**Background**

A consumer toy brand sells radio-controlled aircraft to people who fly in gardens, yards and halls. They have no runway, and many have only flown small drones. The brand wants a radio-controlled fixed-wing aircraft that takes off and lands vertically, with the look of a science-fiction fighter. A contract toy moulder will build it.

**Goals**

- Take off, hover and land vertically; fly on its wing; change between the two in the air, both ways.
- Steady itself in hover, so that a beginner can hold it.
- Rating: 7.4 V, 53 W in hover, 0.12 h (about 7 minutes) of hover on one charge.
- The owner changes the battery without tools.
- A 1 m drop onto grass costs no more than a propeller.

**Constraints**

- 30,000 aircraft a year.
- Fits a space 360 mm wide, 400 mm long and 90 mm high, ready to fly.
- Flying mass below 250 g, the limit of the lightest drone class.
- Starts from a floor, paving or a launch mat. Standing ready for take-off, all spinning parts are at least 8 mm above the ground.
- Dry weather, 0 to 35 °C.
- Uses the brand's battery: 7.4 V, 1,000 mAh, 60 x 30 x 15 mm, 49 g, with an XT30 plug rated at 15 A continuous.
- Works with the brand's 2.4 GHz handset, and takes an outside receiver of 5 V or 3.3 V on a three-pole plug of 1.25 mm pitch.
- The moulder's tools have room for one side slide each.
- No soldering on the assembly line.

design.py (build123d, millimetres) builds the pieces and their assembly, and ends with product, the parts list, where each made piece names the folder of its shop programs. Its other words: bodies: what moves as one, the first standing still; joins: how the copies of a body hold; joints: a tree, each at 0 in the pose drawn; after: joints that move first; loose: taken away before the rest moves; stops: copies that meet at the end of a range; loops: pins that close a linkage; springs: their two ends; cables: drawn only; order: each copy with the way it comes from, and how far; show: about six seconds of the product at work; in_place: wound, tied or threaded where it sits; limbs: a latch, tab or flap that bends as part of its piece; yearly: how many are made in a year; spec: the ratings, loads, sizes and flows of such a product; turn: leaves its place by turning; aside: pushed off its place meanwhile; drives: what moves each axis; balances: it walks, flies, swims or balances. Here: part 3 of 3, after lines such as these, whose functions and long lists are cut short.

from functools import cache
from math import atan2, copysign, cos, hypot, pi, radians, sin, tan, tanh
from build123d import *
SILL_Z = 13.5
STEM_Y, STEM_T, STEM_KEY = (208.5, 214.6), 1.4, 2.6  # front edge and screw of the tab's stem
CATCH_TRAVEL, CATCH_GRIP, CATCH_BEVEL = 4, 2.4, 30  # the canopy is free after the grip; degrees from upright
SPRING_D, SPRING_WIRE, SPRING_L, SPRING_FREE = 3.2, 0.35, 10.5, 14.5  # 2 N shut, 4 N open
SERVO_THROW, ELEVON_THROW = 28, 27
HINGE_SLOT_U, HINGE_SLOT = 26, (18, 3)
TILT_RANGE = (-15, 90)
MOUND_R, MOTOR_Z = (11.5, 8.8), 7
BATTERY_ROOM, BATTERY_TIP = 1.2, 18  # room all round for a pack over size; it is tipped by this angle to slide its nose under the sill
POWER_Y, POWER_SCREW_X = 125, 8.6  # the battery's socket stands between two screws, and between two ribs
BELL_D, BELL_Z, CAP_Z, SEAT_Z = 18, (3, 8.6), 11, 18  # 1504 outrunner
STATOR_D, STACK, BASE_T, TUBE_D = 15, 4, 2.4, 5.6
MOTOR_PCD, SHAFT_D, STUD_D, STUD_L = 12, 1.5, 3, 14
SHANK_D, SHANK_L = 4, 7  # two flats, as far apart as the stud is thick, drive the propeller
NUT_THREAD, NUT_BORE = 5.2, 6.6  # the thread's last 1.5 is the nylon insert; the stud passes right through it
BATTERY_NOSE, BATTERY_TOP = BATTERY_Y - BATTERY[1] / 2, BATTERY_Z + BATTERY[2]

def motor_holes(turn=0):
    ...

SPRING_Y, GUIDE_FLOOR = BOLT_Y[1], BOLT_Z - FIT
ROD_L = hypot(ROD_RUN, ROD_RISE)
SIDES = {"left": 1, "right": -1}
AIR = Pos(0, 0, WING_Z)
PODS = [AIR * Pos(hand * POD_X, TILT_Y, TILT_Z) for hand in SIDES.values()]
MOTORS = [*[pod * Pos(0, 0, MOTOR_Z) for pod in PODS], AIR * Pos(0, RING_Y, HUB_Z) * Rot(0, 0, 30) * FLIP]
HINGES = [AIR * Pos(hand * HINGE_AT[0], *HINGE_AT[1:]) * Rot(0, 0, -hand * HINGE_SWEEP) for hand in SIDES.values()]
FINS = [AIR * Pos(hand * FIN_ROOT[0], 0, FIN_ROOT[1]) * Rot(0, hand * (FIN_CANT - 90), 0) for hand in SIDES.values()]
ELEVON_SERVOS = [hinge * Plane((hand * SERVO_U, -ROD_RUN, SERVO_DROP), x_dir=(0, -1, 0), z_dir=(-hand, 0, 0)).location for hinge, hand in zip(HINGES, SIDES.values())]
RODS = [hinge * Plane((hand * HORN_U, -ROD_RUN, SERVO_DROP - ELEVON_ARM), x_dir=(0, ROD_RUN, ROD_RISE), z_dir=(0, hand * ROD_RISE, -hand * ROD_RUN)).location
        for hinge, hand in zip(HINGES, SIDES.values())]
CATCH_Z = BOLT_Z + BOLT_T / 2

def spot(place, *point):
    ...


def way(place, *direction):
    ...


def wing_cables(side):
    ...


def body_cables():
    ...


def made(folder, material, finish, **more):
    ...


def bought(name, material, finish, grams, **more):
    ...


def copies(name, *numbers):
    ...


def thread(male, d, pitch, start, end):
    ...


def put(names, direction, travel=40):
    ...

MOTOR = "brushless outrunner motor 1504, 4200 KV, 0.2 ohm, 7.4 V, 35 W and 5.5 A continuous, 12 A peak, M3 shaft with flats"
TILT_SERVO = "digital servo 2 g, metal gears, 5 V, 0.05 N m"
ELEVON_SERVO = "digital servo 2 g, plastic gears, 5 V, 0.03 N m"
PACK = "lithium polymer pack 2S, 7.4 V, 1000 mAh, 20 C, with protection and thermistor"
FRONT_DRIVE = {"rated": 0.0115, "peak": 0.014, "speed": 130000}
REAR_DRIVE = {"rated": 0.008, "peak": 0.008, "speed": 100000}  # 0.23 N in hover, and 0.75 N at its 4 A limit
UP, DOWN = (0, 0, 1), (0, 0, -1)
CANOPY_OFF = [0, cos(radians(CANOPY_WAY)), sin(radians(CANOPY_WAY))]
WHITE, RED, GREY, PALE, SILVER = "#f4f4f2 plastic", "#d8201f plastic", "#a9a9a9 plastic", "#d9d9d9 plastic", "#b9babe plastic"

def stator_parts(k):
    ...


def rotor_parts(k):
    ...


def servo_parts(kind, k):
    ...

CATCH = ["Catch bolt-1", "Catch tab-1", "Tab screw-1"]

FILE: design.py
PROPELLERS = ["Clockwise propeller-1", "Anticlockwise propeller-1", "Anticlockwise propeller-2"]
bodies, joints, limbs, loops, drives, joins, pod_steps, elevon_steps, fin_steps = {"airframe": ["Airframe-1"]}, [], [], [], [], [], [], [], []

for k, (side, hand) in enumerate(SIDES.items(), 1):
    pod, hinge, elevon, fin = PODS[k - 1], HINGES[k - 1], f"{side.title()} elevon-1", f"{side.title()} fin"
    motor_screws, lid_screws, hinge_axis = copies("Motor screw", 3 * k - 2, 3 * k - 1, 3 * k), copies("Lid screw", 2 * k - 1, 2 * k), way(hinge, -1, 0, 0)
    bodies[f"{side} cradle"] = [f"Motor box-{k}", f"Box lid-{k}", f"Tilt servo case-{k}", *stator_parts(k), *motor_screws, *lid_screws]
    bodies[f"{side} rotor"] = [*rotor_parts(k), PROPELLERS[k - 1], f"Spinner nut-{k}"]
    bodies[f"{side} servo arm"] = servo_parts("Elevon", k)[1:]
    bodies[f"{side} pushrod"] = [f"Pushrod-{k}"]
    joints += [
        {"name": f"{side} tilt", "type": "hinge", "on": "airframe", "moves": f"{side} cradle", "at": spot(pod, 0, 0, 0), "axis": [1, 0, 0], "range": list(TILT_RANGE)},
        {"name": f"{side} rotor", "type": "hinge", "on": f"{side} cradle", "moves": f"{side} rotor", "at": spot(pod, 0, 0, MOTOR_Z + BELL_Z[1]), "axis": [0, 0, -hand]},
        {"name": f"{side} elevon servo", "type": "hinge", "on": "airframe", "moves": f"{side} servo arm", "at": spot(ELEVON_SERVOS[k - 1], 0, 0, 0), "axis": hinge_axis, "range": [-SERVO_THROW, SERVO_THROW]},
        {"name": f"{side} pushrod", "type": "hinge", "on": f"{side} servo arm", "moves": f"{side} pushrod", "at": spot(RODS[k - 1], 0, 0, 0), "axis": hinge_axis}]
    limbs.append({"name": f"{side} elevon", "of": elevon, "box": [[-70, 0, -20], [70, 30, 5]], "at": spot(hinge, hand * HINGE_SLOT_U, 0, 0), "axis": hinge_axis,
                  "range": [-ELEVON_THROW, ELEVON_THROW], "with": [f"Horn-{k}"]})
    loops.append({"between": [f"{side} pushrod", f"{side} elevon"], "at": spot(RODS[k - 1], ROD_L, 0, 0), "axis": hinge_axis})
    drives += [
        {"joint": f"{side} tilt", "by": [f"Tilt servo output-{k}", f"Tilt servo case-{k}"], "rated": 0.02, "peak": 0.05, "speed": 600},
        {"joint": f"{side} rotor", "by": [f"Motor stator-{k}", f"Motor bell-{k}"], **FRONT_DRIVE},
        {"joint": f"{side} elevon servo", "by": [f"Elevon servo case-{k}", f"Elevon servo output-{k}"], "rated": 0.01, "peak": 0.03, "speed": 600}]
    joins += [[f"{fin}-1", "Airframe-1", "glue"], [f"{fin} guard-1", f"{fin}-1", "glue"], [f"Light board-{k}", "Airframe-1", "glue"],
              [f"Elevon servo case-{k}", "Airframe-1", "glue"], [f"Horn-{k}", elevon, "glue"], [elevon, "Airframe-1", "glue"],
              [f"Pod top-{k}", "Airframe-1", "glue"], [f"Tilt servo case-{k}", f"Motor box-{k}", "glue"],
              [f"Light socket-{k}", "Flight board-1", "solder"], [f"Light plug-{k}", f"Light socket-{k}", "press"]]
    pod_steps += [
        {"group": f"{side} cradle", "steps": [{"put": [f"Motor box-{k}"]}, put(stator_parts(k) + rotor_parts(k), UP), put(motor_screws, DOWN), put(servo_parts("Tilt", k), DOWN),
                                              put([f"Box lid-{k}"], DOWN), put(lid_screws, DOWN), put([f"Pivot pin-{k}"], (-1, 0, 0))]},
        put([f"Pod top-{k}"], UP), put([f"@{side} cradle"], DOWN, 60), put([f"Pod bottom-{k}"], DOWN), put(copies("Pod screw", *range(4 * k - 3, 4 * k + 1)), DOWN)]
    # the rod is hooked into the centred servo's arm and into the loose horn on the bench, and all three go in together
    elevon_steps += [
        put([elevon], DOWN),
        {"group": f"{side} linkage", "steps": [{"put": servo_parts("Elevon", k)}, {"put": [f"Pushrod-{k}"], "in_place": "threaded"}, {"put": [f"Horn-{k}"], "in_place": "threaded"}]},
        put([f"@{side} linkage"], DOWN)]
    fin_steps += [put([f"{fin}-1"], UP), put([f"{fin} guard-1"], way(FINS[k - 1], 0, 0, -1))]

product = {
    "name": "QIDI-570 tilt-rotor VTOL aircraft",
    "yearly": 30000,
    "balances": True,  # it flies; its gyro steadies it in hover
    "pieces": {
        "Airframe": made("airframe", "foam", WHITE),
        "Belly": made("belly", "foam", WHITE),
        "Canopy": made("canopy", "foam", SILVER),
        "Canopy grip": made("canopy_grip", "ABS", SILVER),
        "Left fin": made("left_fin", "foam", RED),
        "Right fin": made("right_fin", "foam", RED),
        "Left elevon": made("left_elevon", "foam", WHITE),
        "Right elevon": made("right_elevon", "foam", WHITE),
        "Left fin guard": made("left_fin_guard", "ABS", PALE),
        "Right fin guard": made("right_fin_guard", "ABS", PALE),
        "Nose skid": made("nose_skid", "ABS", "black plastic"),
        "Rear ring": made("rear_ring", "PA6-GF30", PALE),
        "Spine": made("spine", "PA6-GF30", PALE),
        "Tray": made("tray", "ABS", PALE),
        "Catch tab": made("catch_tab", "ABS", RED),
        "Catch bolt": made("catch_bolt", "acetal (POM)", PALE),
        "Catch striker": made("catch_striker", "ABS", PALE),
        "Catch guide": made("catch_guide", "ABS", PALE),
        "Catch spring": made("catch_spring", "stainless steel 304", "stainless steel"),
        "Pod top": made("pod_top", "PA6", GREY),
        "Pod bottom": made("pod_bottom", "PA6", GREY),
        "Motor box": made("motor_box", "PA6-GF30", GREY),
        "Box lid": made("box_lid", "PA6", GREY),
        "Clockwise propeller": made("clockwise_propeller", "PA6", "black plastic"),
        "Anticlockwise propeller": made("anticlockwise_propeller", "PA6", "black plastic"),
        "Horn": made("horn", "PA6", WHITE),
        "Pushrod": made("pushrod", "stainless steel 304", "stainless steel"),  # hard-drawn wire
        "Flight board": made("flight_board", "FR4", "green"),
        "Motor board": made("motor_board", "FR4", "green"),
        "Light board": made("light_board", "FR4", "white"),
        "Motor base": bought(MOTOR, "aluminium 7075", "black anodised", 0.8, threads=[thread(False, 1.6, 0.35, (x, y, 0), (x, y, BASE_T)) for x, y in motor_holes()]),
        "Motor bearing": bought(MOTOR, "bearing steel", "steel", 0.12),
        "Motor stator": bought(MOTOR, "copper on silicon steel", "copper", 3.9),
        "Motor bell": bought(MOTOR, "steel with magnets", "chrome", 2.6),
        "Motor cap": bought(MOTOR, "aluminium 7075", "black anodised", 0.7),
        "Motor shaft": bought(MOTOR, "steel and aluminium", "steel", 0.9, threads=[thread(True, STUD_D, 0.5, (0, 0, SEAT_Z + STUD_L), (0, 0, SEAT_Z + SHANK_L))]),
        "Spinner nut": bought("propeller spinner lock nut M3, self-locking with nylon insert", "aluminium 6061", "chrome", 0.5, threads=[thread(False, STUD_D, 0.5, (0, 0, 0), (0, 0, NUT_THREAD))]),
        "Tilt servo case": bought(TILT_SERVO, "pa6, glass-filled", "black plastic", 2.3),
        "Tilt servo output": bought(TILT_SERVO, "brass", "brass", 0.3),
        "Tilt servo arm": bought(TILT_SERVO, "pom", "white plastic", 0.1),
        "Elevon servo case": bought(ELEVON_SERVO, "pa6, glass-filled", "black plastic", 2),
        "Elevon servo output": bought(ELEVON_SERVO, "pom", "white plastic", 0.1),
        "Elevon servo arm": bought(ELEVON_SERVO, "pom", "white plastic", 0.1),
        "Spar": bought("pultruded carbon tube 2.5 x 1.5 x 190", "carbon fibre", "black plastic", 0.9),
        "Pivot pin": {"bought": "ISO2338 2x8"},
        "Board grommet": bought("silicone damping grommet M2 for a 3.2 hole", "silicone", "black rubber", 0.04),
        "Belly washer": bought("wide nylon washer 2 x 8 x 1", "pa6", "white plastic", 0.05),
        "Battery": bought(PACK, "lithium polymer", "#2b4fa0 plastic", 49),  # its protection lies under the sleeve
        "Balance plug": bought(PACK, "pa6", "white plastic", 0.4),
        "Battery strap": bought("hook-and-loop strap 10 x 130", "fabric", "black fabric", 0.6),
        "Power socket": bought("XT30 board socket, 15 A continuous, 30 A peak", "pa6 and brass", "yellow plastic", 0.9),
        "Power plug": bought("XT30 plug, 15 A continuous, 30 A peak", "pa6 and brass", "yellow plastic", 1),
        "Motor socket": bought("2.5 mm right-angle socket, 3 poles, 8 A", "pa6 and brass", "white plastic", 0.3),
        "Motor plug": bought("2.5 mm plug, 3 poles, 8 A", "pa6 and brass", "white plastic", 0.25),
        **{name: bought("1.25 mm socket, 3 poles, 1 A", "pa6 and brass", "white plastic", 0.08) for name in ("Servo socket", "Receiver socket")},
        "Servo plug": bought("1.25 mm plug, 3 poles, 1 A", "pa6 and brass", "white plastic", 0.06),
        "Light socket": bought("1.25 mm socket, 4 poles, 1 A", "pa6 and brass", "white plastic", 0.1),
        "Light plug": bought("1.25 mm plug, 4 poles, 1 A", "pa6 and brass", "white plastic", 0.07),
        "Link socket": bought("1.25 mm socket, 6 poles, 1.5 A", "pa6 and brass", "white plastic", 0.13),
        "Link plug": bought("1.25 mm plug, 6 poles, 1.5 A", "pa6 and brass", "white plastic", 0.1),
        "Motor screw": {"bought": "ISO7045 M1.6x3"},  # these and the spine's screws carry a locking patch
        "Spine screw": {"bought": "ISO7045 M1.6x4"},
        **{name: {"bought": "TAPPING 1.7x6"} for name in ("Pod screw", "Lid screw", "Tab screw", "Board screw", "Belly screw")},
    },
    "bodies": {**bodies, "rear rotor": [*rotor_parts(3), PROPELLERS[2], "Spinner nut-3"], "catch": CATCH,
               "canopy": ["Canopy-1", "Canopy grip-1", "Catch striker-1"]},
    "joins": [
        *joins, *[[name, "Airframe-1", "glue"] for name in ("Spar-1", "Rear ring-1", "Tray-1", "Catch guide-1")],
        ["Nose skid-1", "Belly-1", "glue"], ["Belly washer-1", "Belly-1", "glue"], ["Canopy grip-1", "Canopy-1", "glue"],
        ["Catch striker-1", "Canopy-1", "glue"],
        ["Battery strap-1", "Battery-1", "tie"], ["Battery strap-1", "Tray-1", "tie"],  # drawn tight and closed by hook and loop
        *[[name, "Flight board-1", "solder"] for name in (*copies("Servo socket", 1, 2, 3, 4), *copies("Receiver socket", 1, 2), "Link socket-1")],
        *[[name, "Motor board-1", "solder"] for name in (*copies("Motor socket", 1, 2, 3), "Link socket-2", "Power socket-1")],
        # plugs hold by their contacts and a detent, and come out by hand
        *[[f"Servo plug-{k}", f"Servo socket-{k}", "press"] for k in (1, 2, 3, 4)], *[[f"Motor plug-{k}", f"Motor socket-{k}", "press"] for k in (1, 2, 3)],
        *[[f"Link plug-{k}", f"Link socket-{k}", "press"] for k in (1, 2)], ["Power plug-1", "Power socket-1", "press"]],
    "joints": [
        *joints,
        {"name": "rear rotor", "type": "hinge", "on": "airframe", "moves": "rear rotor", "at": spot(MOTORS[2], 0, 0, BELL_Z[1]), "axis": [0, 0, 1]},
        {"name": "catch", "type": "slide", "on": "airframe", "moves": "catch", "at": spot(AIR, 0, STEM_Y[1], CATCH_Z), "axis": [0, 1, 0], "range": [0, CATCH_TRAVEL]},
        {"name": "canopy", "type": "slide", "on": "airframe", "moves": "canopy", "at": spot(AIR, 0, POWER_Y, SILL_Z), "axis": CANOPY_OFF, "range": [0, 50],
         "after": {"catch": CATCH_TRAVEL}, "loose": True}],  # it also tips up about its tongue, and snaps shut that way
    "stops": [{"joint": "catch", "at": at, "between": ["Catch tab-1", "Catch guide-1"]} for at in (0, CATCH_TRAVEL)],
    "limbs": limbs,
    "loops": loops,
    "springs": [{"copy": "Catch spring-1", "from": ["airframe", spot(AIR, 0, SPRING_Y + SPRING_L, CATCH_Z)], "to": ["catch", spot(AIR, 0, SPRING_Y, CATCH_Z)]}],
    "drives": [*drives, {"joint": "rear rotor", "by": ["Motor stator-3", "Motor bell-3"], **REAR_DRIVE}],
    # 7.4 V, 7 A in hover, 15 A with all motors at their limits: battery > XT30 plug > 15 A fuse on the motor board. Pulling that plug is the stop; the firmware cuts the motors on a lost signal.
    # 5 V, 1.5 A: step-down converter on the motor board > 6-core link > flight board > servos, lights and the serial-bus receiver socket.
    # 3.3 V, 0.1 A: a regulator on each board > controllers, radio, inertial sensor, barometer and the 3 V receiver socket.
    # Left, right and rear motor: each its own sensorless bridge on the motor board, with a star point for the back EMF, three phase wires and an 8 A plug.
    # A shunt under each bridge holds the front motors to 6.5 A and the rear one to 4 A, and stops a motor that is blocked.
    # Two tilt and two elevon servos: pulses from the flight board, each on a 3-core ribbon (0.3 A stalled); their potentiometers are inside.
    # Two wing lights: three transistors on the flight board, each light on a 4-core ribbon. There are no brakes, encoders or fans.
    # Each lead comes with its plug on, and has 40 of slack there and dabs of glue in its groove and at both ends of its loop
    "cables": [*wing_cables("left"), *wing_cables("right"), *body_cables()],
    "order": [
        {"put": ["Airframe-1"]}, put(["Light board-1", "Light board-2"], DOWN), put(["Tray-1"], UP, 60),
        {"group": "flight board", "steps": [
            {"put": ["Flight board-1"]}, put([*copies("Servo socket", 1, 2, 3, 4), *copies("Receiver socket", 1, 2), *copies("Light socket", 1, 2), "Link socket-1"], UP),
            put(copies("Board grommet", 1, 2, 3, 4), UP)]},
        put(["@flight board"], UP), put(copies("Board screw", 1, 2, 3, 4), UP),
        {"put": ["Catch guide-1"], "path": [[0, 0, -4], [0, 2, 0], [0, 0, -46]]}, *[{"put": [name], "path": [[0, -60, 0], [0, 0, 30]]} for name in ("Catch spring-1", "Catch bolt-1")],
        put(["Catch tab-1"], UP), put(["Tab screw-1"], DOWN, 50),
        {"group": "motor board", "steps": [{"put": ["Motor board-1"]}, put([*copies("Motor socket", 1, 2, 3), "Link socket-2", "Power socket-1"], UP), put(["Link plug-2"], UP)]},
        put(["@motor board"], DOWN), put(copies("Board screw", 5, 6, 7, 8), DOWN), put(["Spar-1"], DOWN),
        {"group": "ring", "steps": [{"put": ["Rear ring-1"]}, put(stator_parts(3) + rotor_parts(3), DOWN), put(["Motor screw-7"], UP)]},
        put(["@ring"], DOWN, 50), {"put": ["Spine-1"], "path": [[0, 7, 0], [0, 0, 30]]}, put(copies("Spine screw", 1, 2), UP),
        *elevon_steps, *pod_steps,
        # with every lead in its groove, the motors are plugged in from below and the rest through the canopy's opening
        {"put": copies("Motor plug", 1, 2, 3), "path": [[0, 7, 0], [0, 0, -30]]}, put([*copies("Servo plug", 1, 2, 3, 4), *copies("Light plug", 1, 2), "Link plug-1"], UP),
        {"put": ["Battery-1", "Balance plug-1"], "turn": {"at": spot(AIR, 0, BATTERY_NOSE, BATTERY_TOP), "axis": [1, 0, 0], "angle": BATTERY_TIP},
         "path": [way(Rot(BATTERY_TIP, 0, 0), 0, 18, 0), [0, 0, 50]]},
        {"put": ["Battery strap-1"], "in_place": "tied"},  # while the belly is off; from then on it stays in its slots
        {"group": "belly", "steps": [{"put": ["Belly-1"]}, put(["Nose skid-1", "Belly washer-1"], DOWN)]}, put(["@belly"], DOWN), put(copies("Belly screw", 1, 2), DOWN),
        *fin_steps,
        put(PROPELLERS[:2], UP), put(copies("Spinner nut", 1, 2), UP), put(PROPELLERS[2:], DOWN), put(["Spinner nut-3"], DOWN), put(["Power plug-1"], UP),
        {"group": "canopy", "steps": [{"put": ["Canopy-1"]}, put(["Canopy grip-1"], UP), put(["Catch striker-1"], DOWN)]},
        {**put(["@canopy"], CANOPY_OFF, 50), "aside": dict.fromkeys(CATCH, [0, CATCH_TRAVEL, 0])}],
    "show": [
        {"move": {"left rotor": 1080, "right rotor": 1080, "rear rotor": 1080}, "seconds": 1.2, "steady": True},
        {"move": {"left tilt": 15, "right tilt": -15, "left rotor": 1800, "right rotor": 1800, "rear rotor": 1800}, "seconds": 0.8},
        {"move": {"left tilt": 90, "right tilt": 90, "left rotor": 3240, "right rotor": 3240, "rear rotor": 2520}, "seconds": 1.5},
        {"move": {"left elevon servo": 27, "right elevon servo": 27, "left rotor": 3960, "right rotor": 3960}, "seconds": 0.7},
        {"move": {"left elevon servo": -27, "right elevon servo": 27, "left rotor": 4680, "right rotor": 4680}, "seconds": 0.7},
        {"move": {"left tilt": 0, "right tilt": 0, "left elevon servo": 0, "right elevon servo": 0, "left rotor": 5760, "right rotor": 5760, "rear rotor": 3600}, "seconds": 1.3}],
    "spec": {"size": [320, 350, 75], "grams": 180, "volts": 7.4, "watts": 53, "run_hours": 0.12},
}
